**Background**

Our bench pipetting robot moves samples between 96-well plates, racks and troughs. With a single channel, filling a plate takes too long. We need an eight-channel pipette module that hangs on the robot and serves one plate column at a time with disposable tips.

**Goals**

- Draw and deliver 20 to 300 µL in all eight channels at once, in steps of 0.1 µL or less, with at least 40 µL of blow-out afterwards.
- After calibration, deliver within 2% at 300 µL and within 10% at 20 µL.
- Find its own zero, and hold a drawn volume with the drive current off.
- Push off all eight tips unaided, even after the firmest pickup. Nothing may push on the tips during pipetting.
- Let nozzles and seals come off for cleaning while the module stays on the robot.

**Constraints**

- Volume: 1,500 a year. Manufacturing cost: 320 euros at most, with tooling spread over four years.
- Without tips: at most 370 mm long, 90 mm wide and 38 mm deep from the mount. From 180 mm above the nozzle ends upward, at most 50 mm wide, because of the neighbouring carriage. Mass: 850 g at most.
- Mount: three M3 screws from behind, one on the centreline 92 mm above the nozzle ends, and two 178 mm higher, 22 mm apart.
- Supply: one 2 x 5 ribbon plug, 2.54 mm pitch, from above. It drives one stepper motor at up to 1 A a phase and carries 3.3 V logic.
- Tips: nozzle cone 4.75 mm at its end, widening 0.07 mm per mm. Tips seat 7 mm up with 0.04 mm of interference; their rim is 7 mm across.
- Nozzles: 9 mm pitch within 0.1 mm, ends level within 0.15 mm. The robot presses on the row with up to 160 N.
- Room at 15 to 35 °C; wiped with water or 70% ethanol. Only the tips may touch the sample.

**Design reasoning**

**One motor, eight channels, 370 mm**

The sample may touch only the tip, so I move air: eight pistons, each in its own barrel. The robot drives one stepper, so that motor must move all the pistons and also eject the tips. The simplest way is overtravel: the pistons meter in the first part of the stroke, and the last part pushes an ejector.

The piston diameter follows from resolution and length. A captive lead-screw motor with 1.27 mm lead and 200 steps moves 0.00635 mm a step. A 5 mm piston displaces 19.6 µL/mm, or 0.125 µL a step, which is too coarse. A 3 mm piston needs 48 mm for 340 µL, and 58 mm with homing and ejection. That is 16 mm more than I need with 4 mm pistons, and it adds to the length three times: in the barrel, in front of the motor and behind it. My layout is 333 mm long, so with the same gaps it would grow to about 381 mm. I take 4 mm: 12.57 µL/mm and 0.08 µL a step.

The stroke is then 26.5 mm for metering (333 µL, a reserve over 300), 4 mm of blow-out (50 µL), 1.5 mm of idle gap and 8 mm of ejection. Another 2 mm upward is for homing.

I consider putting the motor beside the barrels to shorten the module. The row is already 72 mm over its flanges, and a 28 mm motor makes that 100 mm, against 90 allowed. So the motor sits in line above the pistons. That suits the 50 mm limit up there: a 42 mm wide body above an 80 mm wide cover. A 35 mm motor would need 35 + 2.6 of frame + 2 of housing + 0.7 of gaps = 40.3 mm of depth, so the 28 mm size it is, rated at 130 N. Its fine thread locks itself with the current off.

**Getting 160 N into the mount**

Pickup puts 20 N on each cone. I don't want that force in a plastic housing, nor the motor's heat: 1 K of warming expands the trapped air by 1/295, about 1 µL in 300. So a metal spine carries everything, and its two pads pass through the housing 0.3 mm proud, so that the robot clamps metal only.

The barrels' flanges bear on a seal wall, which bears on a shoulder of the spine 9 mm below the low mounting screw. The force acts 10.75 mm in front of the shoulder's middle, so the wall tries to tip with 160 x 10.75 = 1,720 N mm. The spine's ledge there is 24 x 4.3 mm, less two 2.5 mm screw holes, with a section modulus of 59 mm³: at most 29 MPa. Even 2.5 times that at a notch is 73 MPa, below the fatigue strength of 6061-T6 (about 95 MPa) and far below its yield (about 275 MPa).

Spine, seal wall, barrel block and motor block together hold about 81 cm³. In steel they would weigh some 420 g more and break the mass limit. Aluminium it is, milled from bar. At 1,500 a year a casting die would still leave the seats, pads and bores to machine.

**Barrels and seals**

One milled block with eight integral cones would be rigid, but one damaged cone would scrap the row. Separate barrels can be replaced singly. Turning 12,000 a year with 72 mm bores might cost 6 euros each by my guess, or 48 euros a module; a mould spread over four years costs a small part of that. The cost target decides: moulded PC-ABS, with a wall of about 0.9 to 1 mm below the flange and a tapered core pin.

Each piston is polished 316 stainless and runs through a fixed, greased FKM O-ring in the barrel's mouth. The gap is 1.25 mm for a 1.5 mm cord, a squeeze of 17%. The bore doesn't seal, so it can stay as moulded. The seal wall closes all eight glands.

A silicone cushion, squeezed from 1.5 to 1.2 mm, holds the flanges against the wall. I estimate 30 N a barrel, against the 16 N with which a tip pulls on its way off; this needs a test.

The seats alone don't keep the pitch. Two neighbours can each shift 0.05 mm apart there, which uses up the whole 0.1 mm. Each also stands on an 8.7 mm flange 72 mm above its end, where 0.006 mm out of square adds 0.05 mm: 0.2 mm in all for the two. So a comb of 2 mm stainless steel guides the barrels 16.5 mm above their ends, inside the ejector, on two pillars from the barrel block. Its reamed bores leave 0.015 mm to each side, and the same flange now adds only 0.006 x 16.5/8.7 = 0.011 mm. Two neighbours then stray by 0.053 mm.

**Backlash at 20 µL**

Ten per cent of 20 µL is 2 µL, or 0.16 mm of piston travel. Loose piston heads could use that up at each reversal. A soft ring behind each head, squeezed from 1.5 to 1.15 mm, presses it onto a keeper strip with an estimated 6 N, against about 1 N of seal drag. The heads can still float 0.4 mm sideways and centre themselves on their barrels. Any play in the motor's thread comes out of the same 0.16 mm, and its maker must state it before release.

The carrier is moulded acetal, which slides on steel without bushes. One guide hole is reamed. The other is a slot, so the two guide rods can't fight each other.

**Pushing off tips with 130 N**

With friction of 0.3 and the cone's half-taper of 0.035, a tip comes off with 0.265/0.335 = 79% of the force that put it on. After a 160 N pickup that is 127 N for the row. Return springs (15 N) and seals (8 N) bring it to 150 N, more than the motor has.

So the ejector's face steps back 0.7 mm from pair to pair, working inward. A tip on its usual seat is free after 0.04/0.07 = 0.57 mm, before the next pair is met. The firmest pickup seats it deeper, so that two pairs can hold at once. The peak is then 64 + 15 + 8 = 87 N.

Two push rods stand diagonally about the axis, and so do the guide rods, so each pair acts centrally. The carrier reaches the push rods only after 32 mm, beyond the blow-out's end at 30.5 mm. A seated tip's rim is then still 2 mm below the face.

**Housing and bought parts**

With the load in the spine, the housing only covers. Body and lid are moulded ABS; the two cover shells and the ejector, nearer to knocks, are the tougher PC-ABS. Countersunk screws enter from the back and leave the front clear.

I buy the motor, guide rods, O-rings, clips, screws, inserts, spacers and a long-stroke home switch. The shaft's tail trips the switch 1.25 mm before the upper stop, and the button has another 1.25 mm left there, so nothing needs setting by hand. The board also carries the ribbon header and the motor's socket, both bought.

**Assembly**

The motor goes onto its block, the jam nut and then the drive plate onto its shaft, and the block into the spine. Guide rods are pressed into the seal wall, and the carrier with its pistons slides on. The wall is screwed against the spine's shoulder. The drive screws are tightened at mid-stroke, when the rods have placed the carrier. Barrels, seals, push rods and springs are assembled in the barrel block, which goes over the pistons as one unit. The comb slides on from the nozzle ends, and its screws are tightened when the barrels have placed it. Ejector and board follow. The module is run before the housing closes.

**Check against the brief**

- Range and step: met, 333 µL against 300 and 0.08 µL against 0.1. Blow-out: met, 50 µL against 40.
- Accuracy of 2% and 10%: to be tested by weighing water.
- Own zero: met by the switch. Holding without current: the self-locking screw holds the pistons; the tightness of seals and tips is to be tested.
- Ejection after 160 N: 87 N worked against 130 N, but the friction is assumed and the tip's grip could be out by a factor of two. To be tested on real tips. Twice the grip would take 2 x 64 + 23 = 151 N and stall the motor; the steps in the ejector's face must then grow until only one pair holds at a time. No push during pipetting: met, with 1.5 mm in hand.
- Cleaning on the robot: met. Two screws free the ejector, and four more free the block with barrels and seals.
- Only the tips touch the sample: met in normal use, since the pistons move only air. A tip overfilled by mishap could wet its barrel.
- Size: met, 333 x 80 x 33.3 mm within 370 x 90 x 38, and 42 mm wide from 157 mm up, where 50 is allowed from 180. Mass: met, about 760 g against 850.
- Mount: met, with one M3 thread at 92 mm and two at 270 mm, 22 mm apart. Ribbon: met as drawn. The header, 20.3 x 9 mm, stands in an opening of 22 x 10 mm, and its mouth lies 0.5 mm inside the top end, so that the ribbon can fold away. Supply: met, as the motor takes the 1 A allowed and the switch's gold contacts suit 3.3 V logic. Cone: drawn to the given size, but to be measured on moulded barrels, since 0.04 mm undersize seats a tip 0.57 mm higher.
- Pitch within 0.1 mm: not shown yet, and still my main weak spot. Play and tilt take 0.053 mm with the comb. The other 0.047 mm has to cover the places of the bores and the scatter of the moulded barrels. Tolerances for both must be set and added up before release, and how far real rows stray is to be measured. The comb's screws also reach the very bottom of their 8 mm holes in the pillars. Before release these must be made 1 mm deeper, or a long screw jams before it clamps the comb.
- Level within 0.15 mm: to be tested, also under load. All flanges share one face, but the row must be levelled on a block at mounting.
- 160 N pickup: met in the spine, 73 MPa at a notch against 95; the moulded barrels are to be tested.
- Temperature and wiping: to be tested. The seams aren't sealed, so the module is wiped, never soaked.
- Cost: not costed, so the limit of 320 euros stays open until parts, labour and tooling are priced. One motor, moulded barrels and frame parts from plain bar serve it.

design.py (build123d, millimetres) builds the pieces and their assembly, and ends with product, the parts list, where each made piece names the folder of its shop programs. Its other words: bodies: what moves as one, the first standing still; joins: how the copies of a body hold; joints: a tree, each at 0 in the pose drawn; holds_by: the pair that keeps a setting, or hand, or load; loose: taken away before the rest moves; stops: copies that meet at the end of a range; followers: pushed along until they touch; springs: their two ends; cables: drawn only; order: each copy with the way it comes from, and how far; show: about six seconds of the product at work; stands: false if it is held, hung or bolted down; mounted: what a wall, door or bench holds; prop: only held or worked on; pushed: stays until it is moved on; part_of: the larger machine; carries: the load of its use; yearly: how many are made in a year; spec: the ratings, loads, sizes and flows of such a product. Part 1 of 2:

FILE: design.py
"""Eight-channel air-displacement pipette module for a bench robot, 20 to 300 uL.

It lies on its back. X runs from the nozzle ends to the top of the body; sizes that end in _Z are taken from the plane of the nozzles.
"""
from math import atan2, degrees, radians, tan

from build123d import *


# Housing
PITCH = 9  # pitch 9, for 96-well plates
ROW = [(k - 3.5) * PITCH for k in range(8)]
CHANNELS = [(y, 0) for y in ROW]
THICK = 33
HALF, PAD_PROUD = THICK / 2, 0.3  # the spine's pads stand proud of the back, so that the robot clamps metal only
AXIS = HALF + PAD_PROUD
EJECTOR_X, COVER_X, BODY_X, END_X = 9, 44, 157, 333
COVER_W, COVER_R = 80, 6
BODY_W, BODY_R, LID_H = 42, 3, 6
END_R, SEAM = 1, 0.2
LABEL_X, LABEL_L, LABEL_W, LABEL_DEEP = 98, 28, 36, 0.3
WALL, DRAFT, FINE_DRAFT = 2, 1, 0.6
ROOT_R = 0.5  # inside corners
LIP_H, LIP_PLAY, LIP_SHORT = 1.5, 0.15, 3  # the cover is two shells that meet in the plane of the nozzles
COVER = (COVER_X, BODY_X - SEAM, COVER_W, HALF, COVER_R)  # a shell: from, to, width, depth, edge radius
BODY = (BODY_X, END_X, BODY_W, THICK - LID_H, BODY_R)
LID = (BODY_X, END_X, BODY_W, LID_H, BODY_R)

# Strokes of the carrier: a 4 mm piston displaces 12.57 uL a mm
HOME = 2  # upward, onto the switch
NOMINAL, METER, BLOW_OUT = 24, 26.5, 4  # 300 uL, 333 uL, and the last drop
IDLE, EJECT = 32, 8  # until the push rods are met, and on from there
STROKE = IDLE + EJECT

# Screws and inserts
M25, M25_CLEAR, M25_PITCH = 2.5, 2.8, 0.45
M25_FLOAT = 3.2  # for a screw that is tightened once its piece has found its place
SINK_D, SUNK = 5.6, 0.1  # ISO 10642 head, and how far it lies under the face
WASHER_D, WASHER_BORE, WASHER_T = 6, 2.7, 0.5  # ISO 7089
TAPPING_D, TAPPING_L, TAPPING_PILOT, TAPPING_CLEAR = 2.2, 9.5, 1.8, 2.5
M3, M3_PITCH, M4, M4_PITCH, INSERT_WALL, INSERT_L = 3, 0.5, 4, 0.7, 0.5, 4
POST_D, BOSS_D, SMALL_POST_D = 7, 8, 5

CONE_D, CONE_TAPER, CONE_L, CONE_CHAMFER = 4.75, 0.07, 10, 0.2
BARREL_L, WAIST_X, WAIST_D = 72, 25, 6.2
SEAT_D, SEAT_L, SEAT_PLAY, FLANGE_D, FLANGE_H, FLANGE_R = 7, 4, 0.1, 8.7, 3.5, 0.3
MOUTH_D, BORE_LOW_D, BORE_HIGH_D = 2.8, 4.35, 5.15  # an even wall from flange to cone
RING_D, CORD, GLAND_D, GLAND_H, GLAND_LEAD = 3.8, 1.5, 6.5, 1.8, 0.3  # greased, 17% squeeze, 79% full: a longer gland would lose volume at each reversal
BACKUP_D, BACKUP_BORE, BACKUP_T = 6.4, 4.1, 0.5  # carries the O-ring over the bore's mouth

# The robot's disposable tip of 300 uL: collar and taper of a tip 200, seated with 0.04 of press
TIP_L, TIP_SEAT, TIP_BORE, TIP_WALL = 59, 7, 5.2, 0.4
TIP_END_D, TIP_MOUTH, NOSE_BORE, NOSE_L = 1, 0.5, 3.2, 20
COLLAR_D, COLLAR_H, RIM_H, RIB_T, RIBS = 7, 10, 0.6, 0.5, 6  # the ejector pushes on the rim, and the ribs stand on the rack
BAND_DEEP, RELIEF, RELIEF_RAMP = 5.5, 0.1, 0.1  # it grips at the rim and at a sealing band only, so that eight go on at once

# Barrel block and seal wall: they meet metal to metal, dowelled by the guide rods
BLOCK_W, BLOCK_H, BLOCK_T, SEAL_WALL_T = 73, 25, 15, 11
BLOCK_X, SHOULDER_X = BARREL_L - BLOCK_T, BARREL_L + SEAL_WALL_T
CUSHION_W, CUSHION_T, CUSHION_SQUEEZE = 9.2, 1.5, 0.3  # silicone of 70 Shore A holds each flange on the seal wall with about 30 N, whatever its height
CHANNEL_W, CHANNEL_H = CUSHION_W + 0.2, FLANGE_H + CUSHION_T - CUSHION_SQUEEZE
ROD_Y, ROD_Z = 2 * PITCH, 8
RODS, GUIDES = ([(s * y, s * ROD_Z) for s in (1, -1)] for y in (ROD_Y, -ROD_Y))  # two diagonals, so that each pair acts on the axis
BLOCK_SCREWS = [(a * 33, b * ROD_Z) for a in (1, -1) for b in (1, -1)]
GUIDE_D, GUIDE_X, GUIDE_L, GUIDE_PRESS, GUIDE_SLIP = 4, 67, 80, 3.97, 4.05  # a bought h6 shaft, and its reamed holes
PISTON_HOLE, SPRING_HOLE = 4.6, 7.4  # springs and clips pass the wall: block, barrels and push rods come out as one, with the cover on
WALL_SCREW_D, WALL_SCREW_DEEP, POST_HOLE = 5, 3.8, 7.4

# Comb: inside the ejector, on two pillars from the barrel block, it keeps the barrels' pitch near their ends
COMB_X, COMB_T, COMB_W, COMB_H, COMB_R = 14.5, 2, 70.6, 8.2, 2
COMB_EAR_W, COMB_EAR_H, COMB_PLAY = 7, 23, 0.03
COMB_BORE = WAIST_D - (WAIST_D - CONE_D - CONE_TAPER * CONE_L) * (WAIST_X - COMB_X - COMB_T) / (WAIST_X - CONE_L) + COMB_PLAY  # the barrels taper, so its upper edge guides them
PILLARS, PILLAR_D, PILLAR_THREAD = [(0, s * 8.5) for s in (1, -1)], 6, 8

# Push rods and springs
SPRING_D, SPRING_WIRE, SPRING_L, SPRING_FREE, SPRING_COILS = 6.6, 0.6, 25, 37, 14
ROD_GUIDE_D, ROD_PLAY, ROD_X, ROD_L, ROD_THREAD, ROD_CHAMFER = 5, 0.1, 16, 85, 7, 0.2  # the anodising takes 0.025 of the play
ROD_D = ROD_GUIDE_D - ROD_PLAY
FLATS_AF, FLATS_L = 4, 4  # held by the ejector, so that its screws can be turned from outside
CLIP_D, CLIP_T, GROOVE_D, GROOVE_W = 7, 0.6, 3.2, 0.65  # DIN 6799 3.2
CLIPS_X = [BLOCK_X - CLIP_T, BARREL_L + SPRING_L]
GROOVES = [CLIPS_X[0] - ROD_X, CLIPS_X[1] + CLIP_T - GROOVE_W - ROD_X]

# Ejector
EJECTOR_STEP, EJECTOR_GAP = 0.8, 0.5
EJECTOR_L = COVER_X - EJECTOR_GAP - EJECTOR_X
EJECTOR_FLOOR, EJECTOR_BORE, EJECTOR_FLARE = 2.5, 6.1, 5  # the bore is under a tip's collar, and widens inward
STAGGER, STAGGER_W = 0.7, 8.4  # the face steps back from pair to pair, so that the tips come off two at a time
SOCKET_L, SOCKET_W, SOCKET_DEEP, SOCKET_WALL = 5.6, FLATS_AF + 0.2, 3.5, 1.2  # the rods float in these, and keep the block's pitch
RECESS_D, RECESS_DEEP = 5.6, 1.5  # for button heads
SKIRT_L, SKIRT_PLAY, SKIRT_T = 11, 0.5, 1.2

# Carrier, keeper, pistons and drive plate
CARRIER_X = ROD_X + ROD_L + IDLE
CARRIER_W, CARRIER_H, CARRIER_T, CARRIER_R, CARRIER_FLOOR = 72, 16, 9, 3, 4
EAR_D, EAR_CORE, DRIVE_POST_D = 7.6, 3.8, 6.5
EAR_OUT = CARRIER_X - STROKE - SHOULDER_X  # the guides' ears meet the seal wall at the end of the stroke
SLOT_L, SLOT_W = 4.7, 4.15  # one guide is reamed; the other is a waisted slot that points at it, and only stops the turning
KEEPER_H, KEEPER_T, KEEPER_SLOT = 8, 1.5, 2.8
KEEPER_X = CARRIER_X - KEEPER_T
KEEPER_SCREWS = [(k * PITCH, 1.25) for k in (-3, -1, 1, 3)]
PISTON_D, PISTON_X, PISTON_LEAD, LEAD_ANGLE = 4, 66, 1.2, 20
NECK_D, NECK_W, HEAD_H, HEAD_CHAMFER = 2, 2, 1.5, 0.2
PISTON_L = CARRIER_X + HEAD_H - PISTON_X
HEAD_RING_D, HEAD_CORD, HEAD_ROOM = 1.5, 1.5, 1.15  # squeezed 23%, a soft ring holds each head on the keeper with 6 N: no backlash
POCKET_D, POCKET_H = 4.8, HEAD_H + HEAD_ROOM  # the heads float 0.4 each way, and the first full stroke centres them on their barrels
DRIVE_X, DRIVE_W, DRIVE_T, DRIVE_NOTCH = CARRIER_X + CARRIER_T, 44, 4, 3.2  # the plate bears right behind the push rods, and clears the guide rods
DRIVE_SCREWS = [(s * ROD_Y, 0) for s in (1, -1)]

# Captive linear stepper on a NEMA 11 face, ordered with an M4 end, and its block
MOTOR_X, MOTOR_S, MOTOR_L, MOTOR_P, PILOT_D, PILOT_H = 208, 28, 45, 23, 22, 2
MOTOR_THREAD = 4.5  # the screws enter 3.5
SLEEVE_D, SHAFT_D, SHAFT_THREAD, SHAFT_OUT, SHAFT_TAIL = 15, 5, 9.5, 2, 42
NUT_X, NUT_AF, NUT_T = DRIVE_X + DRIVE_T, 7, 2
SLEEVE_L = MOTOR_X - (NUT_X + NUT_T + HOME)
SHAFT_X, TAIL_X = DRIVE_X - SHAFT_OUT, MOTOR_X + MOTOR_L + SHAFT_TAIL
MOTOR_SCREWS = [(a * MOTOR_P / 2, b * MOTOR_P / 2) for b in (1, -1) for a in (1, -1)]
MOTOR_BLOCK_T, SLEEVE_HOLE, PILOT_HOLE, PILOT_DEEP = 12.5, 15.5, 22.05, 2.5
FOOT_SCREWS, FOOT_THREAD = [(MOTOR_X - MOTOR_BLOCK_T / 2, s * 7) for s in (1, -1)], 6.5

# Spine: its two pads lie on the robot's mount, which takes the pick-up force and the motor's heat
PAD_Z, SPINE_Z, BASE_Z, BAY_Z = -AXIS, -14, -9, -14.2
SPINE_X, WIDE_X, SPINE_END, NARROW_W, SPINE_W, MILL_R = 73, 150, 323, 24, 35, 4.5
LOW_PAD, HIGH_PAD, PAD_PLAY = (SPINE_X, 130, NARROW_W), (185, 277, 32), 0.5  # from, to, width
BAY = (188, 258, 29)  # for the motor and its block
MOUNTS = [(92, 0), (270, 11), (270, -11)]  # M3 for the robot's mount, one low and two high
FIXTURE, FIXTURE_D = [(115, 0), (267, 0)], 5.5
WALL_X = BARREL_L + SEAL_WALL_T / 2
WALL_SCREWS = [(WALL_X, s * PITCH) for s in (1, -1)]

# Fixings of the housing, which carries no working load
POST_Z = 4.5  # where the posts of front and lid stand: on the back's posts, in the seal wall or on spacers
WALL_POSTS, COVER_POSTS = ([(x, s * y) for s in (1, -1)] for x, y in [(WALL_X, 3 * PITCH), (148.5, 29)])
COVER_SCREWS = [(151.5, s * 7) for s in (1, -1)]
LID_POSTS = [(x, s * 13) for x in (176, 318.5) for s in (1, -1)]  # one screw holds body, spine, spacer and lid
SPACER_D, LID_SPACER_L = 5, 15
SPACER_SEAT, LID_SPACER_Z = SPACER_D + 0.2, POST_Z - LID_SPACER_L

# Board and home switch, on the spine
BOARD_X, BOARD_W, BOARD_T, SPACER_L = 300, 35, 1.6, 3
BOARD_FRONT, BOARD_STEP, BOARD_END, TONGUE_W = -19, 14, 30, 18  # from BOARD_X; the tongue passes between the lid's spacers
BOARD_Z = BASE_Z + SPACER_L + BOARD_T
BOARD_SCREWS = [(-15, -13), (10, -13), (10, 13)]
HEADER_X, WINDOW_W, WINDOW_H = 19.2, 22, 10  # 2 x 5 box header, 2.54 mm pitch, which faces out of the top end
HEADER_L, HEADER_W, HEADER_H, HEADER_BACK, HEADER_PITCH = 8.9, 20.3, 9, 4.4, 2.54  # its body starts 4.4 from the rear pins
PIN, PIN_L, PIN_HOLE = 0.6, 2.6, 1
PLUG_X, PLUG_Y, PLUG_PITCH = -13.5, 10, 2  # the motor's, beside the shaft's tail
PLUG_L, PLUG_W, PLUG_H, PLUG_ROW = 7.6, 9.9, 4.8, 2.45  # its socket, and the pins' place from the middle
HEADER_ROW, PLUG_PINS = [(k - 2) * HEADER_PITCH for k in range(5)], [(k - 1.5) * PLUG_PITCH for k in range(4)]
SWITCH_L, SWITCH_H, SWITCH_T, BUTTON_D, BUTTON_Y = 12.8, 6.5, 5.8, 1.6, -1.5
BUTTON_OUT, BUTTON_TRAVEL, PRESS = 3.2, 3, 1.75  # it trips at 0.5: 1.25 before the upper stop, which leaves it 1.25 more
SWITCH_X = TAIL_X + HOME - PRESS + BUTTON_OUT
LEG_X, LEG_PITCH, LEG_HOLE = SWITCH_H + 1.5, 5.08, 1.2
LEGS = [BUTTON_Y + k * LEG_PITCH for k in (1, 0, -1)]  # COM at the button's end, NO, NC

UP = (Align.CENTER, Align.CENTER, Align.MIN)
DOWN = (Align.CENTER, Align.CENTER, Align.MAX)
FLIP = Rot(180, 0, 0)


def lean(height, angle):
    return height * tan(radians(angle))


def posts(places, d, root, end, mode=Mode.ADD):
    """Drafted posts or cored holes, d across at the level root."""
    r0, r1 = d / 2, d / 2 - lean(abs(end - root), FINE_DRAFT)
    with Locations(*[(x, y, min(root, end)) for x, y in places]):
        Cone(*((r0, r1) if end > root else (r1, r0)), abs(end - root), align=UP, mode=mode)


def holes(places, d, z0, z1):
    with Locations(*[(x, y, min(z0, z1)) for x, y in places]):
        Cylinder(d / 2, abs(z1 - z0), align=UP, mode=Mode.SUBTRACT)


def countersinks(face, places):
    with Locations(face), Locations(*places):
        CounterSinkHole(M25_CLEAR / 2, SINK_D / 2 + SUNK, counter_sink_angle=90)


def screw_posts(places, floor, end):
    """Posts that a countersunk screw passes through from the back."""
    posts(places, POST_D, floor, end)
    posts(places, M25_CLEAR + 2 * lean(floor - end, FINE_DRAFT), end, floor, Mode.SUBTRACT)


def field(sizes, z0, z1, play=0, radius=0, mode=Mode.ADD):
    """A pad, bay or window on the middle line: (from, to, width), so much larger all round."""
    x0, x1, width = sizes
    with BuildSketch(Plane.XY.offset(z0), mode=Mode.PRIVATE) as plan, Locations(((x0 + x1) / 2, 0)):
        Rectangle(x1 - x0 + 2 * play, width + 2 * play)
        if radius:
            fillet(plan.vertices(), radius)
    extrude(plan.sketch, amount=z1 - z0, mode=mode)


def insert_posts(places, ceiling, end):
    """Posts with a seat for a heat-set insert, cored a little into the wall so that its face doesn't sink."""
    posts(places, POST_D, ceiling, end)
    posts(places, M25 + 2 * INSERT_WALL, end, ceiling + WALL / 4, Mode.SUBTRACT)


def edges_at(piece, level):
    return piece.edges().filter_by_position(Axis.Z, level - 0.01, level + 0.01)


def blend_posts(piece, level):
    """Rounds the roots of the posts that stand on that level."""
    fillet(edges_at(piece, level).filter_by(lambda e: e.is_closed and e.length > 15), ROOT_R)


def drafted(width, height, radius, z0, z1, angle, x=0, y=0):
    """A block of that section at the level z0, which narrows toward z1."""
    base = Plane((x, y, z0), x_dir=(1, 0, 0), z_dir=(0, 0, z1 - z0))
    with BuildPart(mode=Mode.PRIVATE) as block:
        with BuildSketch(base):
            if radius:
                RectangleRounded(width, height, radius)
            else:
                Rectangle(width, height)
        extrude(amount=abs(z1 - z0))
        draft(block.faces().filter_by(Plane.XY, reverse=True), base, angle)
    return block.part


def tray(x0, x1, width, depth, radius=0, end_radius=0):
    """A drafted block that stands on the parting plane, rounded along its sides and round its upper end."""
    with BuildPart(mode=Mode.PRIVATE) as block:
        add(drafted(x1 - x0, width, 0, 0, depth, DRAFT, (x0 + x1) / 2))
        if radius:
            fillet(block.edges().filter_by(Axis.X).group_by(Axis.Z)[-1], radius)
        if end_radius:
            fillet(block.faces().sort_by(Axis.X)[-1].edges().filter_by(lambda e: e.center().Z > 0.1), end_radius)
    return block.part


def room(x0, x1, width, depth, radius):
    """The inside of a shell, which is open toward the nozzles."""
    return tray(x0 - 30, x1 - WALL, width - 2 * WALL, depth - WALL, radius - WALL, ROOT_R)


def passage():
    """The opening from the cover into the body."""
    return tray(BODY_X - 2 * WALL, BODY_X + 30, BODY_W - 2 * WALL, HALF - WALL)


def ribbon_notch():
    """The opening for the header in the body's top end; a tongue of the lid closes it above the header."""
    return tray(END_X - 2 * WALL, END_X + 30, WINDOW_W, HALF - LID_H - BOARD_Z + 0.5)


def shell(sizes, lip):
    """A half shell, open downward, with a lip or the rebate for one."""
    x0, x1, width, depth, radius = sizes
    with BuildPart(mode=Mode.PRIVATE) as half:
        add(tray(*sizes, END_R))
        add(room(*sizes), mode=Mode.SUBTRACT)
        play = LIP_PLAY / 2 if lip else -LIP_PLAY / 2
        start, inset = x0 + LIP_SHORT + play, WALL / 2 + play
        with BuildSketch(), Locations((start, 0)):
            Rectangle(x1 - inset - start, width - 2 * inset, align=(Align.MIN, Align.CENTER))
            if lip:
                Rectangle(x1 - WALL - start, width - 2 * WALL, align=(Align.MIN, Align.CENTER), mode=Mode.SUBTRACT)
        extrude(amount=-LIP_H if lip else LIP_H + LIP_PLAY, mode=Mode.ADD if lip else Mode.SUBTRACT)
    return half.part


def make_body():
    back = THICK - LID_H
    floor = back - WALL
    with BuildPart() as body:
        add(shell(BODY, lip=True))
        add(ribbon_notch(), mode=Mode.SUBTRACT)
        with Locations((END_X, 0, 0)):
            Box(4 * WALL, WINDOW_W, LIP_H, align=DOWN, mode=Mode.SUBTRACT)
        posts(LID_POSTS, BOSS_D, floor, back - HALF - SPINE_Z)
        countersinks(Pos(0, 0, back), LID_POSTS)
        field(HIGH_PAD, floor, back, PAD_PLAY, ROOT_R, Mode.SUBTRACT)
    return body.part


def make_body_lid():
    rim, tongue = HALF - LID_H, WINDOW_W - 2 * LIP_PLAY
    with BuildPart() as lid:
        add(shell(LID, lip=False))
        insert_posts(LID_POSTS, LID_H - WALL, POST_Z - rim)
        blend_posts(lid, LID_H - WALL)
        field((END_X - WALL, END_X - WALL / 4, tongue), 0, LIP_H + LIP_PLAY)
        add(drafted(WALL, tongue, 0, 0, BOARD_Z - 0.5 + WINDOW_H - rim, DRAFT, END_X - WALL / 2))
    return lid.part


def make_cover_back():
    floor = HALF - WALL
    with BuildPart() as cover:
        add(shell(COVER, lip=True))
        add(passage(), mode=Mode.SUBTRACT)
        with Locations((BODY_X, 0, 0)):
            Box(4 * WALL, BODY_W - 2 * WALL, LIP_H, align=DOWN, mode=Mode.SUBTRACT)
        screw_posts(COVER_POSTS, floor, -POST_Z)
        screw_posts(WALL_POSTS, floor, BLOCK_H / 2)
        blend_posts(cover, floor)
        posts(COVER_SCREWS, BOSS_D, floor, -SPINE_Z)
        countersinks(Pos(0, 0, HALF), COVER_POSTS + WALL_POSTS + COVER_SCREWS)
        field(LOW_PAD, floor, HALF, PAD_PLAY, ROOT_R, Mode.SUBTRACT)
    return cover.part


def make_cover_front():
    with BuildPart() as cover:
        add(shell(COVER, lip=False))
        add(passage(), mode=Mode.SUBTRACT)
        insert_posts(COVER_POSTS + WALL_POSTS, HALF - WALL, POST_Z)
        blend_posts(cover, HALF - WALL)
        field((LABEL_X - LABEL_L / 2, LABEL_X + LABEL_L / 2, LABEL_W), HALF - LABEL_DEEP, HALF, radius=1, mode=Mode.SUBTRACT)
    return cover.part


def sleeve(inset, z0, z1):
    """A length of the cover's section, so much smaller all round."""
    return drafted(COVER_W - 2 * inset, THICK - 2 * inset, COVER_R - inset, z0, z1, FINE_DRAFT)


def make_ejector():
    mouth, seat = EJECTOR_L + SKIRT_L, ROD_X - EJECTOR_X
    with BuildPart() as ejector:
        add(sleeve(EJECTOR_STEP, EJECTOR_L, 0))
        fillet(ejector.edges().group_by(Axis.Z)[0], END_R)
        add(sleeve(WALL + SKIRT_PLAY, EJECTOR_L, mouth))  # the skirt slides in the cover
        add(sleeve(WALL + SKIRT_PLAY + SKIRT_T, mouth, EJECTOR_FLOOR), mode=Mode.SUBTRACT)
        fillet(edges_at(ejector, EJECTOR_FLOOR), ROOT_R)
        for k in range(1, 4):  # the floor follows the steps of the face
            half, depth = (4 - k) * PITCH, k * STAGGER
            field((-half, half, STAGGER_W), EJECTOR_FLOOR, EJECTOR_FLOOR + depth, 1, 1)
            field((-half, half, STAGGER_W), 0, depth, radius=1, mode=Mode.SUBTRACT)
        for k in range(4):
            with Locations((ROW[k], 0, k * STAGGER), (-ROW[k], 0, k * STAGGER)):
                Cone(EJECTOR_BORE / 2, EJECTOR_BORE / 2 + lean(2 * EJECTOR_FLOOR, EJECTOR_FLARE), 2 * EJECTOR_FLOOR, align=UP, mode=Mode.SUBTRACT)
        for place in RODS:
            add(drafted(SOCKET_L + 2 * SOCKET_WALL, SOCKET_W + 2 * SOCKET_WALL, SOCKET_WALL, EJECTOR_FLOOR, seat + SOCKET_DEEP, FINE_DRAFT, *place))
            add(drafted(SOCKET_L, SOCKET_W, ROOT_R, seat + SOCKET_DEEP, seat, FINE_DRAFT, *place), mode=Mode.SUBTRACT)
        holes(RODS, M25_FLOAT, 0, seat)
        holes(RODS, RECESS_D, 0, RECESS_DEEP)
    return ejector.part


def turned(profile):
    """A solid of revolution about Z from (diameter, height) corners."""
    with BuildPart(mode=Mode.PRIVATE) as solid:
        with BuildSketch(Plane.XZ):
            Polygon(*[(d / 2, z) for d, z in profile], align=None)
        revolve(axis=Axis.Z)
    return solid.part


def make_barrel():
    flange, gland, seat = BARREL_L - FLANGE_H, BARREL_L - GLAND_H - BACKUP_T, SEAT_D - SEAT_PLAY
    with BuildPart() as barrel:
        add(turned([
            (MOUTH_D, 0), (CONE_D - 2 * CONE_CHAMFER, 0), (CONE_D + CONE_TAPER * CONE_CHAMFER, CONE_CHAMFER),
            (CONE_D + CONE_TAPER * CONE_L, CONE_L), (WAIST_D, WAIST_X), (seat, flange - SEAT_L), (seat, flange),
            (FLANGE_D - 2 * lean(FLANGE_H, DRAFT), flange), (FLANGE_D, BARREL_L), (GLAND_D + GLAND_LEAD, BARREL_L),
            (GLAND_D, BARREL_L - GLAND_LEAD), (GLAND_D, gland), (BORE_HIGH_D, gland), (BORE_LOW_D, WAIST_X)]))
        fillet(edges_at(barrel, flange).filter_by(GeomType.CIRCLE).sort_by(SortBy.RADIUS)[0], FLANGE_R)
    return barrel.part


def make_cushion():
    with BuildPart() as cushion:
        Box(BLOCK_W, CUSHION_W, CUSHION_T, align=UP)
        holes(CHANNELS, SEAT_D, 0, CUSHION_T)
    return cushion.part


def make_barrel_block():
    with BuildPart() as block:
        Box(BLOCK_W, BLOCK_H, BLOCK_T, align=UP)
        with Locations((0, 0, BLOCK_T)):
            Box(BLOCK_W, CHANNEL_W, CHANNEL_H, align=DOWN, mode=Mode.SUBTRACT)
        holes(CHANNELS, SEAT_D, 0, BLOCK_T)
        holes(RODS, ROD_GUIDE_D, 0, BLOCK_T)
        holes(GUIDES, GUIDE_SLIP, 0, BLOCK_T)
        holes(BLOCK_SCREWS, M25_CLEAR, 0, BLOCK_T)
        countersinks(Pos(0, 0, BLOCK_T), PILLARS)
    return block.part


def make_comb():
    with BuildPart() as comb:
        with BuildSketch() as plan:
            Rectangle(COMB_W, COMB_H)
            Rectangle(COMB_EAR_W, COMB_EAR_H)
            fillet(plan.vertices().sort_by_distance((0, 0))[:4], COMB_R)
        extrude(amount=COMB_T)
        holes(CHANNELS, COMB_BORE, 0, COMB_T)
        holes(PILLARS, M25_FLOAT, 0, COMB_T)
    return comb.part


def make_comb_pillar():
    length = BLOCK_X - COMB_X - COMB_T
    with BuildPart() as pillar:
        Cylinder(PILLAR_D / 2, length, align=UP)
        holes([(0, 0)], M25, 0, PILLAR_THREAD)
        holes([(0, 0)], M25, length - PILLAR_THREAD, length)
    return pillar.part


def make_seal_wall():
    top = BLOCK_H / 2
    wall_screws, wall_posts = ([(y, BARREL_L - x) for x, y in places] for places in (WALL_SCREWS, WALL_POSTS))
    with BuildPart() as wall:
        Box(BLOCK_W, BLOCK_H, SEAL_WALL_T, align=UP)
        holes(CHANNELS, PISTON_HOLE, 0, SEAL_WALL_T)
        holes(RODS, SPRING_HOLE, 0, SEAL_WALL_T)
        holes(GUIDES, GUIDE_PRESS, 0, SEAL_WALL_T)
        holes(BLOCK_SCREWS, M25, 0, SEAL_WALL_T)
        with Locations(Plane.XZ.reverse()):
            holes(wall_screws + wall_posts, M25_CLEAR, -top, top)
            holes(wall_screws, WALL_SCREW_D, top - WALL_SCREW_DEEP, top)
            holes(wall_posts, POST_HOLE, POST_Z, top)
    return wall.part


def make_motor_block():
    with BuildPart() as block:
        with Locations((0, BAY_Z + MOTOR_S / 2)):
            Box(MOTOR_S, MOTOR_S, MOTOR_BLOCK_T, align=UP)
        holes([(0, 0)], SLEEVE_HOLE, 0, MOTOR_BLOCK_T)
        holes([(0, 0)], PILOT_HOLE, MOTOR_BLOCK_T - PILOT_DEEP, MOTOR_BLOCK_T)
        holes(MOTOR_SCREWS, M25_CLEAR, 0, MOTOR_BLOCK_T)
        with Locations(Plane.XZ.reverse()):
            holes([(y, -MOTOR_BLOCK_T / 2) for _, y in FOOT_SCREWS], M25, BAY_Z, BAY_Z + FOOT_THREAD)
    return block.part


def rounded_polygon(corners):
    with BuildSketch(mode=Mode.PRIVATE) as shape:
        Polygon(*[(u, v) for u, v, _ in corners], align=None)
        for u, v, r in corners:
            if r:
                fillet(shape.vertices().sort_by_distance((u, v))[0], r)
    return shape.sketch


def stepped_outline(x0, step, x1, width0, width1, radius):
    """Clockwise, as (x, y, corner radius); the inside corners are round."""
    side = [(x0, width0, 0), (step, width0, radius * (width0 < width1)), (step, width1, radius * (width1 < width0)), (x1, width1, 0)]
    return [(x, w / 2, r) for x, w, r in side] + [(x, -w / 2, r) for x, w, r in reversed(side)]


def make_spine():
    with BuildPart() as spine:
        with BuildSketch(Plane.XY.offset(SPINE_Z)):
            add(rounded_polygon(stepped_outline(SPINE_X, WIDE_X, SPINE_END, NARROW_W, SPINE_W, MILL_R)))
        extrude(amount=BASE_Z - SPINE_Z, dir=(0, 0, 1))
        field(LOW_PAD, PAD_Z, SPINE_Z)
        field(HIGH_PAD, PAD_Z, SPINE_Z)
        field(BAY, BAY_Z, BASE_Z, radius=MILL_R, mode=Mode.SUBTRACT)
        field((SPINE_X, SHOULDER_X, NARROW_W), -BLOCK_H / 2, BASE_Z, mode=Mode.SUBTRACT)  # the seal wall's seat
        holes(MOUNTS, M3, PAD_Z, BASE_Z)
        holes(WALL_SCREWS + COVER_SCREWS + [(BOARD_X + x, y) for x, y in BOARD_SCREWS], M25, PAD_Z, BASE_Z)
        holes(LID_POSTS, M25_CLEAR, PAD_Z, BASE_Z)
        holes(LID_POSTS, SPACER_SEAT, LID_SPACER_Z, BASE_Z)
        holes(FIXTURE, FIXTURE_D, PAD_Z, BASE_Z)
        countersinks(Pos(0, 0, PAD_Z) * FLIP, FOOT_SCREWS)
    return spine.part


def make_carrier(guide_d=GUIDE_SLIP):
    with BuildPart() as carrier:
        add(drafted(CARRIER_W, CARRIER_H, CARRIER_R, CARRIER_T, 0, DRAFT))
        posts(RODS, EAR_D, CARRIER_T, 0)
        posts(GUIDES, EAR_D, CARRIER_T, -EAR_OUT)
        add(drafted(CARRIER_W - 2 * WALL, CARRIER_H - 2 * WALL, CARRIER_R - WALL, CARRIER_T, CARRIER_FLOOR, DRAFT), mode=Mode.SUBTRACT)
        fillet(edges_at(carrier, CARRIER_FLOOR), ROOT_R)
        posts(RODS + GUIDES, EAR_D - 0.2, CARRIER_FLOOR, CARRIER_T)
        posts(DRIVE_SCREWS, DRIVE_POST_D, CARRIER_FLOOR, CARRIER_T)
        posts(KEEPER_SCREWS, SMALL_POST_D, CARRIER_FLOOR, CARRIER_T)
        holes(DRIVE_SCREWS, M25 + 2 * INSERT_WALL, CARRIER_FLOOR, CARRIER_T)
        holes(RODS, EAR_CORE, WALL, CARRIER_T)
        holes(KEEPER_SCREWS, TAPPING_PILOT, 0, CARRIER_T)
        holes(CHANNELS, POCKET_D, 0, POCKET_H)
        holes(GUIDES[:1], guide_d, -EAR_OUT, CARRIER_T)
        for end in (-EAR_OUT, CARRIER_T):
            with BuildSketch(), Locations(GUIDES[1]):
                SlotOverall(SLOT_L, SLOT_W, rotation=degrees(atan2(ROD_Z, -ROD_Y)))
            extrude(amount=end, taper=-FINE_DRAFT, mode=Mode.SUBTRACT)
    return carrier.part


def drive_outline():
    """Clockwise, as (x, y, corner radius)."""
    right, top, x, y = DRIVE_W / 2, CARRIER_H / 2, ROD_Y - DRIVE_NOTCH, ROD_Z - DRIVE_NOTCH
    half = [(-right, y, 0), (-x, y, 2), (-x, top, 0), (right, top, 0)]
    return [(s * u, s * v, r) for s in (1, -1) for u, v, r in half]


def make_drive_plate():
    with BuildPart() as plate:
        with BuildSketch():
            add(rounded_polygon(drive_outline()))
        extrude(amount=DRIVE_T, dir=(0, 0, 1))
        holes([(0, 0)], M4, 0, DRIVE_T)
        holes(DRIVE_SCREWS, M25_FLOAT, 0, DRIVE_T)
    return plate.part


def make_keeper():
    with BuildPart() as keeper:
        with BuildSketch():
            Rectangle(CARRIER_W, KEEPER_H)
            with Locations(*[(y, -KEEPER_H / 2) for y in ROW]):
                SlotCenterToCenter(KEEPER_H, KEEPER_SLOT, rotation=90, mode=Mode.SUBTRACT)
            with Locations(*KEEPER_SCREWS):
                Circle(TAPPING_CLEAR / 2, mode=Mode.SUBTRACT)
        extrude(amount=KEEPER_T)
    return keeper.part


def make_piston():
    head = PISTON_L - HEAD_H
    return turned([
        (0, 0), (PISTON_D - 2 * lean(PISTON_LEAD, LEAD_ANGLE), 0), (PISTON_D, PISTON_LEAD), (PISTON_D, head - NECK_W), (NECK_D, head - NECK_W),
        (NECK_D, head), (PISTON_D, head), (PISTON_D, PISTON_L - HEAD_CHAMFER), (PISTON_D - 2 * HEAD_CHAMFER, PISTON_L), (0, PISTON_L)])


def make_push_rod():
    with BuildPart() as rod:
        Cylinder(ROD_D / 2, ROD_L, align=UP)
        chamfer(rod.edges().filter_by(GeomType.CIRCLE), ROD_CHAMFER)
        with BuildSketch(*[Plane.XY.offset(z) for z in GROOVES]):
            Circle(ROD_D)
            Circle(GROOVE_D / 2, mode=Mode.SUBTRACT)
        extrude(amount=GROOVE_W, mode=Mode.SUBTRACT)
        with Locations(*[(0, s * (FLATS_AF + ROD_D) / 2) for s in (1, -1)]):
            Box(ROD_D, ROD_D, FLATS_L, align=UP, mode=Mode.SUBTRACT)
        holes([(0, 0)], M25, 0, ROD_THREAD)
    return rod.part


def tube(outer, inner, length):
    return turned([(inner, 0), (outer, 0), (outer, length), (inner, length)])


def make_return_spring():
    return tube(SPRING_D, SPRING_D - 2 * SPRING_WIRE, SPRING_L)


def board_outline():
    return stepped_outline(BOARD_FRONT, BOARD_STEP, BOARD_END, BOARD_W, TONGUE_W, 1)


def make_board():
    with BuildPart() as board:
        with BuildSketch():
            add(rounded_polygon(board_outline()))
        extrude(amount=BOARD_T, dir=(0, 0, 1))
        holes(BOARD_SCREWS, WASHER_BORE, 0, BOARD_T)
        holes([(SWITCH_X + LEG_X - BOARD_X, y) for y in LEGS], LEG_HOLE, 0, BOARD_T)
        holes([(HEADER_X + k * HEADER_PITCH, y) for k in range(2) for y in HEADER_ROW], PIN_HOLE, 0, BOARD_T)
        holes([(PLUG_X + PLUG_ROW, PLUG_Y + y) for y in PLUG_PINS], PIN_HOLE, 0, BOARD_T)
    return board.part


# Bought parts

def make_motor():
    with BuildPart() as motor:
        Box(MOTOR_S, MOTOR_S, MOTOR_L, align=UP)
        chamfer(motor.edges().filter_by(Axis.Z), 2)
        Cylinder(PILOT_D / 2, PILOT_H, align=DOWN)
        Cylinder(SLEEVE_D / 2, SLEEVE_L, align=DOWN)
        holes([(0, 0)], SHAFT_D + 0.05, -SLEEVE_L, MOTOR_L)
        holes(MOTOR_SCREWS, M25, 0, MOTOR_THREAD)
    return motor.part


def make_motor_shaft():
    length = TAIL_X - SHAFT_X
    return turned([(0, 0), (M4, 0), (M4, SHAFT_THREAD), (SHAFT_D, SHAFT_THREAD), (SHAFT_D, length), (0, length)])


def make_home_switch():
    with BuildPart() as switch:
        with Locations((SWITCH_H / 2, BUTTON_Y, 0)):
            Box(SWITCH_H, SWITCH_L, SWITCH_T, align=UP)
        with Locations(Plane.YZ):
            holes([(0, SWITCH_T / 2)], BUTTON_D + 0.1, 0, BUTTON_TRAVEL + 1.3)
        with Locations(*[(LEG_X, y, SWITCH_T / 2) for y in LEGS]):  # terminals, bent down into the board
            Box(0.5, 0.9, 5.5, align=DOWN)
            Box(LEG_X - SWITCH_H, 0.9, 0.5, align=(Align.MAX, Align.CENTER, Align.MAX))
    return switch.part


def make_ribbon_header():
    mouth = HEADER_BACK + HEADER_L
    with BuildPart() as header:
        with Locations((HEADER_BACK, 0, 0)):
            Box(HEADER_L, HEADER_W, HEADER_H, align=(Align.MIN, Align.CENTER, Align.MIN))
        with Locations((mouth, 0, HEADER_H / 2)):
            Box(6.5, 17.8, 6.5, align=(Align.MAX, Align.CENTER, Align.CENTER), mode=Mode.SUBTRACT)
        for k in range(2):  # the rear pins lead to the upper row
            x, top = k * HEADER_PITCH, HEADER_H / 2 + (0.5 - k) * HEADER_PITCH + PIN / 2
            with Locations(*[(x, y, top) for y in HEADER_ROW]):
                Box(PIN, PIN, top + PIN_L, align=DOWN)
                Box(mouth - 2 - x, PIN, PIN, align=(Align.MIN, Align.CENTER, Align.MAX))
    return header.part


def make_motor_socket():
    with BuildPart() as socket:
        Box(PLUG_L, PLUG_W, PLUG_H, align=UP)
        with Locations((-PLUG_L / 2, 0, PLUG_H / 2)):
            Box(5, PLUG_W - 1.6, PLUG_H - 1.6, align=(Align.MIN, Align.CENTER, Align.CENTER), mode=Mode.SUBTRACT)
        with Locations(*[(PLUG_ROW, y, 1) for y in PLUG_PINS]):
            Box(PIN, PIN, 1 + PIN_L, align=DOWN)
    return socket.part


def make_switch_button():
    with BuildPart() as button:
        Cylinder(BUTTON_D / 2, BUTTON_OUT + 1.3, align=UP)
        fillet(button.edges().group_by(Axis.Z)[0], 0.3)
    return button.part


def make_guide_rod():
    with BuildPart() as rod:
        Cylinder(GUIDE_D / 2, GUIDE_L, align=UP)
        chamfer(rod.edges().filter_by(GeomType.CIRCLE), 0.3)
    return rod.part


def make_tip():
    def taper(depth, wider=0):
        return TIP_BORE - CONE_TAPER * depth + wider, -depth

    knee = NOSE_L - TIP_L
    with BuildPart() as tip:
        add(turned([(0, -TIP_L), (TIP_END_D, -TIP_L), (NOSE_BORE + 2 * TIP_WALL, knee), taper(COLLAR_H, 2 * TIP_WALL), taper(0, 2 * TIP_WALL), (0, 0)]))
        Cylinder(COLLAR_D / 2, RIM_H, align=DOWN)
        with PolarLocations(0, RIBS):
            Box((COLLAR_D - RIB_T) / 2, RIB_T, COLLAR_H, align=(Align.MIN, Align.CENTER, Align.MAX))
        add(turned([(0, -TIP_L), (TIP_MOUTH, -TIP_L), (NOSE_BORE, knee), taper(COLLAR_H), taper(BAND_DEEP), taper(BAND_DEEP - RELIEF_RAMP, RELIEF),
                    taper(RIM_H + RELIEF_RAMP, RELIEF), taper(RIM_H), taper(0), (0, 0)]), mode=Mode.SUBTRACT)
    return tip.part


def make_o_ring(bore, cord):
    with BuildPart() as ring:
        Torus((bore + cord) / 2, cord / 2)
    return ring.part


def make_clip():
    with BuildPart() as clip:
        with BuildSketch():
            Circle(CLIP_D / 2)
            Circle(GROOVE_D / 2, mode=Mode.SUBTRACT)
            Polygon((-1.3, 0), (-1.3, -1.5), (-2, -CLIP_D / 2), (2, -CLIP_D / 2), (1.3, -1.5), (1.3, 0), align=None, mode=Mode.SUBTRACT)
        extrude(amount=CLIP_T)
    return clip.part


def make_nut():
    with BuildPart() as nut:
        with BuildSketch():
            RegularPolygon(NUT_AF / 2, 6, major_radius=False)
            Circle(M4 / 2, mode=Mode.SUBTRACT)
        extrude(amount=NUT_T)
    return nut.part


def make_insert(d, length):
    return turned([(d, 0), (d, -length), (d + 2 * INSERT_WALL, -length), (d + 2 * INSERT_WALL, 0)])


def socketed(profile, top):
    """An M2.5 screw with a hexagon socket."""
    with BuildPart() as screw:
        add(turned(profile))
        with BuildSketch(Plane.XY.offset(top)):
            RegularPolygon(1 if top == M25 else 0.75, 6, major_radius=False)
        extrude(amount=-1.1, mode=Mode.SUBTRACT)
    return screw.part


def make_cap_screw(length):
    return socketed([(0, -length), (M25, -length), (M25, 0), (4.5, 0), (4.5, M25), (0, M25)], M25)


def make_button_screw(length):
    return socketed([(0, -length), (M25, -length), (M25, 0), (4.7, 0), (4.7, 0.3), (3.8, 0.9), (2.2, 1.4), (0, 1.4)], 1.4)


def make_sunk_screw(length):
    return socketed([(0, -length), (M25, -length), (M25, (M25 - SINK_D) / 2), (SINK_D, 0), (0, 0)], 0)


def make_tapping_screw():
    with BuildPart() as screw:
        add(turned([(0, -TAPPING_L), (0.4, -TAPPING_L), (TAPPING_D, 1.8 - TAPPING_L), (TAPPING_D, 0), (4.2, 0), (4.2, 1), (2.8, 1.8), (0, 1.8)]))
        with Locations(Pos(0, 0, 1.8), Pos(0, 0, 1.8) * Rot(0, 0, 90)):
            Box(2, 0.5, 1, align=DOWN, mode=Mode.SUBTRACT)
    return screw.part


def at(x, y=0, z=0):
    return Pos(x, y, AXIS + z)


def along(x, y=0, z=0):
    """A place whose Z points from the nozzles to the body."""
    return at(x, y, z) * Plane.YZ.location

if __name__ == "__main__":
    barrel, piston, push_rod, spring, clip = make_barrel(), make_piston(), make_push_rod(), make_return_spring(), make_clip()
    o_ring, head_ring, backup = make_o_ring(RING_D, CORD), make_o_ring(HEAD_RING_D, HEAD_CORD), tube(BACKUP_D, BACKUP_BORE, BACKUP_T)
    guide_rod, washer = make_guide_rod(), tube(WASHER_D, WASHER_BORE, WASHER_T)
    spacer, lid_spacer = tube(SPACER_D, WASHER_BORE, SPACER_L), tube(SPACER_D, WASHER_BORE, LID_SPACER_L)
    housing_screw, spine_screw, ejector_screw = make_sunk_screw(25), make_sunk_screw(8), make_button_screw(10)
    wall_screw, block_screw, motor_screw, short_screw = make_cap_screw(25), make_cap_screw(20), make_cap_screw(16), make_cap_screw(8)
    tapping_screw, insert, tip = make_tapping_screw(), make_insert(M25, INSERT_L), make_tip()
    comb_pillar, pillar_screw = make_comb_pillar(), make_sunk_screw(20)
    assembly = Compound(children=[
        at(0, 0, HALF - LID_H) * FLIP * make_body(),  # Body-1
        at(0, 0, HALF - LID_H) * make_body_lid(),  # Body lid-1
        at(0) * FLIP * make_cover_back(),  # Cover back-1
        at(0) * make_cover_front(),  # Cover front-1
        along(EJECTOR_X) * make_ejector(),  # Ejector-1
        at(0) * make_spine(),  # Spine-1
        along(BARREL_L) * make_seal_wall(),  # Seal wall-1
        *[at(x, y, BLOCK_H / 2 - WALL_SCREW_DEEP) * wall_screw for x, y in WALL_SCREWS],  # Wall screw
        *[along(GUIDE_X, y, z) * guide_rod for y, z in GUIDES],  # Guide rod
        along(BLOCK_X) * make_barrel_block(),  # Barrel block-1
        *[along(COMB_X + COMB_T, y, z) * comb_pillar for y, z in PILLARS],  # Comb pillar
        *[along(BARREL_L - SUNK, y, z) * pillar_screw for y, z in PILLARS],  # Pillar screw
        along(COMB_X) * make_comb(),  # Comb-1
        *[along(COMB_X, y, z) * FLIP * ejector_screw for y, z in PILLARS],  # Comb screw
        along(BARREL_L - CHANNEL_H) * make_cushion(),  # Cushion-1
        *[along(0, y) * barrel for y in ROW],  # Barrel
        *[along(BARREL_L - GLAND_H - BACKUP_T, y) * backup for y in ROW],  # Back-up ring
        *[along(BARREL_L - GLAND_H / 2, y) * o_ring for y in ROW],  # O-ring
        *[along(PISTON_X, y) * piston for y in ROW],  # Piston
        *[along(CARRIER_X + HEAD_H + HEAD_ROOM / 2, y) * head_ring for y in ROW],  # Head ring
        along(CARRIER_X) * make_carrier(),  # Carrier-1
        along(KEEPER_X) * make_keeper(),  # Keeper-1
        *[along(KEEPER_X, y, z) * FLIP * tapping_screw for y, z in KEEPER_SCREWS],  # Keeper screw
        *[along(DRIVE_X, y, z) * insert for y, z in DRIVE_SCREWS],  # Carrier insert
        along(DRIVE_X) * make_drive_plate(),  # Drive plate-1
        *[along(NUT_X, y, z) * washer for y, z in DRIVE_SCREWS],  # Drive washer
        *[along(NUT_X + WASHER_T, y, z) * short_screw for y, z in DRIVE_SCREWS],  # Drive screw
        along(NUT_X) * make_nut(),  # Jam nut-1
        along(MOTOR_X) * make_motor(),  # Motor-1
        along(SHAFT_X) * make_motor_shaft(),  # Motor shaft-1
        along(MOTOR_X - MOTOR_BLOCK_T) * make_motor_block(),  # Motor block-1
        *[along(MOTOR_X - MOTOR_BLOCK_T, y, z) * FLIP * motor_screw for y, z in MOTOR_SCREWS],  # Motor screw
        *[at(x, y, PAD_Z + SUNK) * FLIP * spine_screw for x, y in FOOT_SCREWS],  # Foot screw
        *[along(BLOCK_X, y, z) * FLIP * block_screw for y, z in BLOCK_SCREWS],  # Block screw
        *[along(ROD_X, y, z) * push_rod for y, z in RODS],  # Push rod
        *[along(BARREL_L, y, z) * spring for y, z in RODS],  # Return spring
        *[along(x, y, z) * Rot(0, 0, 180 * (z < 0)) * clip for x in CLIPS_X for y, z in RODS],  # Clip
        *[along(EJECTOR_X + RECESS_DEEP, y, z) * FLIP * ejector_screw for y, z in RODS],  # Ejector screw
        at(BOARD_X, 0, BOARD_Z - BOARD_T) * make_board(),  # Board-1
        at(BOARD_X + HEADER_X, 0, BOARD_Z) * make_ribbon_header(),  # Ribbon header-1
        at(BOARD_X + PLUG_X, PLUG_Y, BOARD_Z) * make_motor_socket(),  # Motor socket-1
        at(SWITCH_X, 0, BOARD_Z) * make_home_switch(),  # Home switch-1
        along(SWITCH_X - BUTTON_OUT, 0, BOARD_Z + SWITCH_T / 2) * make_switch_button(),  # Switch button-1
        *[at(BOARD_X + x, y, BASE_Z) * spacer for x, y in BOARD_SCREWS],  # Board spacer
        *[at(BOARD_X + x, y, BOARD_Z) * short_screw for x, y in BOARD_SCREWS],  # Board screw
        *[at(x, y, LID_SPACER_Z) * lid_spacer for x, y in LID_POSTS],  # Lid spacer
        *[at(x, y, POST_Z) * FLIP * insert for x, y in LID_POSTS + COVER_POSTS + WALL_POSTS],  # Post insert
        *[at(x, y, SUNK - HALF) * FLIP * housing_screw for x, y in LID_POSTS + COVER_POSTS + WALL_POSTS],  # Housing screw
        *[at(x, y, SUNK - HALF) * FLIP * spine_screw for x, y in COVER_SCREWS],  # Spine screw
        *[along(TIP_SEAT, y) * tip for y in ROW],  # Tip
    ])


def copies(name, last, first=1):
    return [f"{name}-{k}" for k in range(first, last + 1)]


def made(folder, material, finish):
    return {"folder": folder, "material": material, "finish": finish}


def locked_screw(size):
    return {"bought": f"{size} with locking patch", "material": "stainless steel 304"}


def put(names, way, travel):
    return {"put": names, "from": way, "travel": travel}


def thread(d, pitch, start, end, male=False):
    return {"male": male, "d": d, "pitch": pitch, "from": list(start), "to": list(end)}


ABOVE, BELOW, FROM_NOZZLES, FROM_TOP = [0, 0, 1], [0, 0, -1], [-1, 0, 0], [1, 0, 0]
MOTOR = "captive linear stepper motor NEMA 11, 28 x 45, lead 1.27, self-locking, stroke 50, end M4, 130 N, 1 A, 7.5 W"  # while it moves; it rests without current
SWITCH = "long-stroke changeover microswitch 12.8 x 6.5 x 5.8, overtravel 2.5, sliding gold contacts 1 to 100 mA, right-angle PCB terminals"
LEADS_Z = AXIS + BOARD_Z + 2.5
LEADS = [(MOTOR_X + MOTOR_L, PLUG_Y, LEADS_Z), (267, PLUG_Y, LEADS_Z + 8), (BOARD_X + PLUG_X - 4, PLUG_Y, LEADS_Z)]  # beside the tail, with slack to plug them in
THRUST, PICKUP, SEAL_DRAG = 130, 160, 8  # N, for all eight channels
TIP_HOLD, PAIR_HOLD = 64, 19  # N: two pairs of tips after the firmest pick-up, and one pair after the usual 96 N
SPRINGS_LOW, SPRINGS_HIGH, COLLAR_GAP = 9, 15, EJECTOR_X - TIP_SEAT  # N of both return springs at rest and pushed down; mm from the ejector's face to a seated tip
KNOCK = 50  # N, sideways on the lower end
SEALS = [[f"O-ring-{k}", f"Piston-{k}"] for k in range(1, 9)]
TAPERS = [[f"Tip-{k}", f"Barrel-{k}"] for k in range(1, 9)]
TIP_OFF = 15  # mm from its seat, clear of the nozzle
DRIVEN = {"grip": "Motor shaft-1", "at": [TAIL_X, 0, AXIS], "hold": "Spine-1"}  # no hand grips it: the motor drives these strokes

product = {
    "name": "Eight-channel robot pipette module, 20-300 uL",
    "yearly": 1500,
    "part_of": "pipetting robot",
    "stands": False,
    "mounted": ["Spine-1"],
    "pieces": {
        "Body": made("body", "ABS", "#1c1c1e plastic"),
        "Body lid": made("body_lid", "ABS", "#1c1c1e plastic"),
        "Cover back": made("cover_back", "PC-ABS", "#202020 plastic"),
        "Cover front": made("cover_front", "PC-ABS", "#202020 plastic"),
        "Ejector": made("ejector", "PC-ABS", "#202020 plastic"),
        "Barrel": made("barrel", "PC-ABS", "black plastic"),
        "Carrier": made("carrier", "acetal (POM)", "dark grey plastic"),
        "Spine": made("spine", "aluminium 6061-T6", "anodised aluminium"),
        "Seal wall": made("seal_wall", "aluminium 6061-T6", "anodised aluminium"),
        "Motor block": made("motor_block", "aluminium 6061-T6", "anodised aluminium"),
        "Drive plate": made("drive_plate", "stainless steel 304", "stainless steel"),
        "Cushion": made("cushion", "silicone", "grey rubber"),
        "Barrel block": made("barrel_block", "aluminium 6061-T6", "anodised aluminium"),
        "Piston": made("piston", "stainless steel 316", "polished stainless steel"),
        "Push rod": made("push_rod", "stainless steel 420", "stainless steel"),
        "Keeper": made("keeper", "stainless steel 304", "stainless steel"),
        "Comb": made("comb", "stainless steel 304", "stainless steel"),
        "Comb pillar": made("comb_pillar", "aluminium 6061-T6", "anodised aluminium"),
        "Return spring": made("return_spring", "stainless steel 304", "stainless steel"),
        "Board": made("board", "FR4", "green plastic"),
        "Motor": {"bought": MOTOR, "material": "laminated steel", "finish": "black paint", "grams": 180,
                  "threads": [thread(M25, M25_PITCH, (*p, 0), (*p, MOTOR_THREAD)) for p in MOTOR_SCREWS]},
        "Motor shaft": {"bought": MOTOR, "material": "stainless steel 303", "finish": "stainless steel", "grams": 22,
                        "threads": [thread(M4, M4_PITCH, (0, 0, 0), (0, 0, SHAFT_THREAD), male=True)]},
        "Home switch": {"bought": SWITCH, "material": "pbt", "finish": "black plastic", "grams": 0.5},
        "Switch button": {"bought": SWITCH, "material": "pbt", "finish": "red plastic", "grams": 0.01},
        "Ribbon header": {"bought": "2 x 5 right-angle box header, 2.54 mm pitch", "material": "pbt", "finish": "black plastic", "grams": 2},
        "Motor socket": {"bought": "4-way right-angle board socket, 2 mm pitch", "material": "pa6", "finish": "natural white nylon", "grams": 0.4},
        "O-ring": {"bought": "ORING 3.8x1.5", "material": "rubber FKM"},
        "Back-up ring": {"bought": "PTFE back-up ring 4.1 x 6.4 x 0.5", "material": "PTFE", "finish": "white plastic", "grams": 0.02},
        "Head ring": {"bought": "ORING 1.5x1.5", "material": "silicone"},
        "Guide rod": {"bought": "hardened and ground stainless shaft 4 h6 x 80", "material": "stainless steel 420", "finish": "ground steel", "grams": 7.8},
        "Clip": {"bought": "DIN6799 3.2"},
        "Drive washer": {"bought": "ISO7089 M2.5", "material": "stainless steel 304"},
        "Jam nut": {"bought": "ISO4035 M4"},
        "Carrier insert": {"bought": "INSERT M2.5x4"},
        "Post insert": {"bought": "INSERT M2.5x4"},
        "Board spacer": {"bought": "round spacer M2.5 x 3, bore 2.7, outside 5, nylon", "material": "pa6", "finish": "natural white nylon", "grams": 0.05},
        "Lid spacer": {"bought": "round spacer M2.5 x 15, bore 2.7, outside 5, nylon", "material": "pa6", "finish": "natural white nylon", "grams": 0.24},
        "Keeper screw": {"bought": "TAPPING 2.2x9.5"},
        "Board screw": locked_screw("ISO4762 M2.5x8"),
        "Drive screw": locked_screw("ISO4762 M2.5x8"),
        "Motor screw": locked_screw("ISO4762 M2.5x16"),
        "Block screw": locked_screw("ISO4762 M2.5x20"),
        "Pillar screw": locked_screw("ISO10642 M2.5x20"),
        "Comb screw": locked_screw("ISO7380 M2.5x10"),
        "Wall screw": locked_screw("ISO4762 M2.5x25"),
        "Ejector screw": locked_screw("ISO7380 M2.5x10"),  # only snug, as are all screws that bear on plastic: the patch holds them
        "Housing screw": locked_screw("ISO10642 M2.5x25"),
        "Spine screw": locked_screw("ISO10642 M2.5x8"),
        "Foot screw": locked_screw("ISO10642 M2.5x8"),
        "Tip": {"bought": "robot pipette tip 300 uL, 59 long", "material": "PP medical", "finish": "clear", "grams": 0.3, "prop": True},
    },
    "bodies": {
        "frame": ["Spine-1"],
        "plunger": ["Motor shaft-1", "Jam nut-1", "Drive plate-1", *copies("Drive washer", 2), *copies("Drive screw", 2), *copies("Carrier insert", 2),
                    "Carrier-1", "Keeper-1", *copies("Keeper screw", 4), *copies("Piston", 8), *copies("Head ring", 8)],
        "ejector": ["Ejector-1", *copies("Push rod", 2), *copies("Return spring", 2), *copies("Clip", 4), *copies("Ejector screw", 2)],
        "button": ["Switch button-1"],
        **{f"tip {k}": [f"Tip-{k}"] for k in range(1, 9)},
    },
    "joins": [
        *[[rod, "Seal wall-1", "press"] for rod in copies("Guide rod", 2)],
        ["Home switch-1", "Board-1", "solder"],
        ["Ribbon header-1", "Board-1", "solder"],
        ["Motor socket-1", "Board-1", "solder"],
        # the inserts are knurled and melted in, not pressed cold
        *[[insert, "Carrier-1", "press"] for insert in copies("Carrier insert", 2)],
        *[[insert, "Body lid-1", "press"] for insert in copies("Post insert", 4)],
        *[[insert, "Cover front-1", "press"] for insert in copies("Post insert", 8, 5)],
    ],
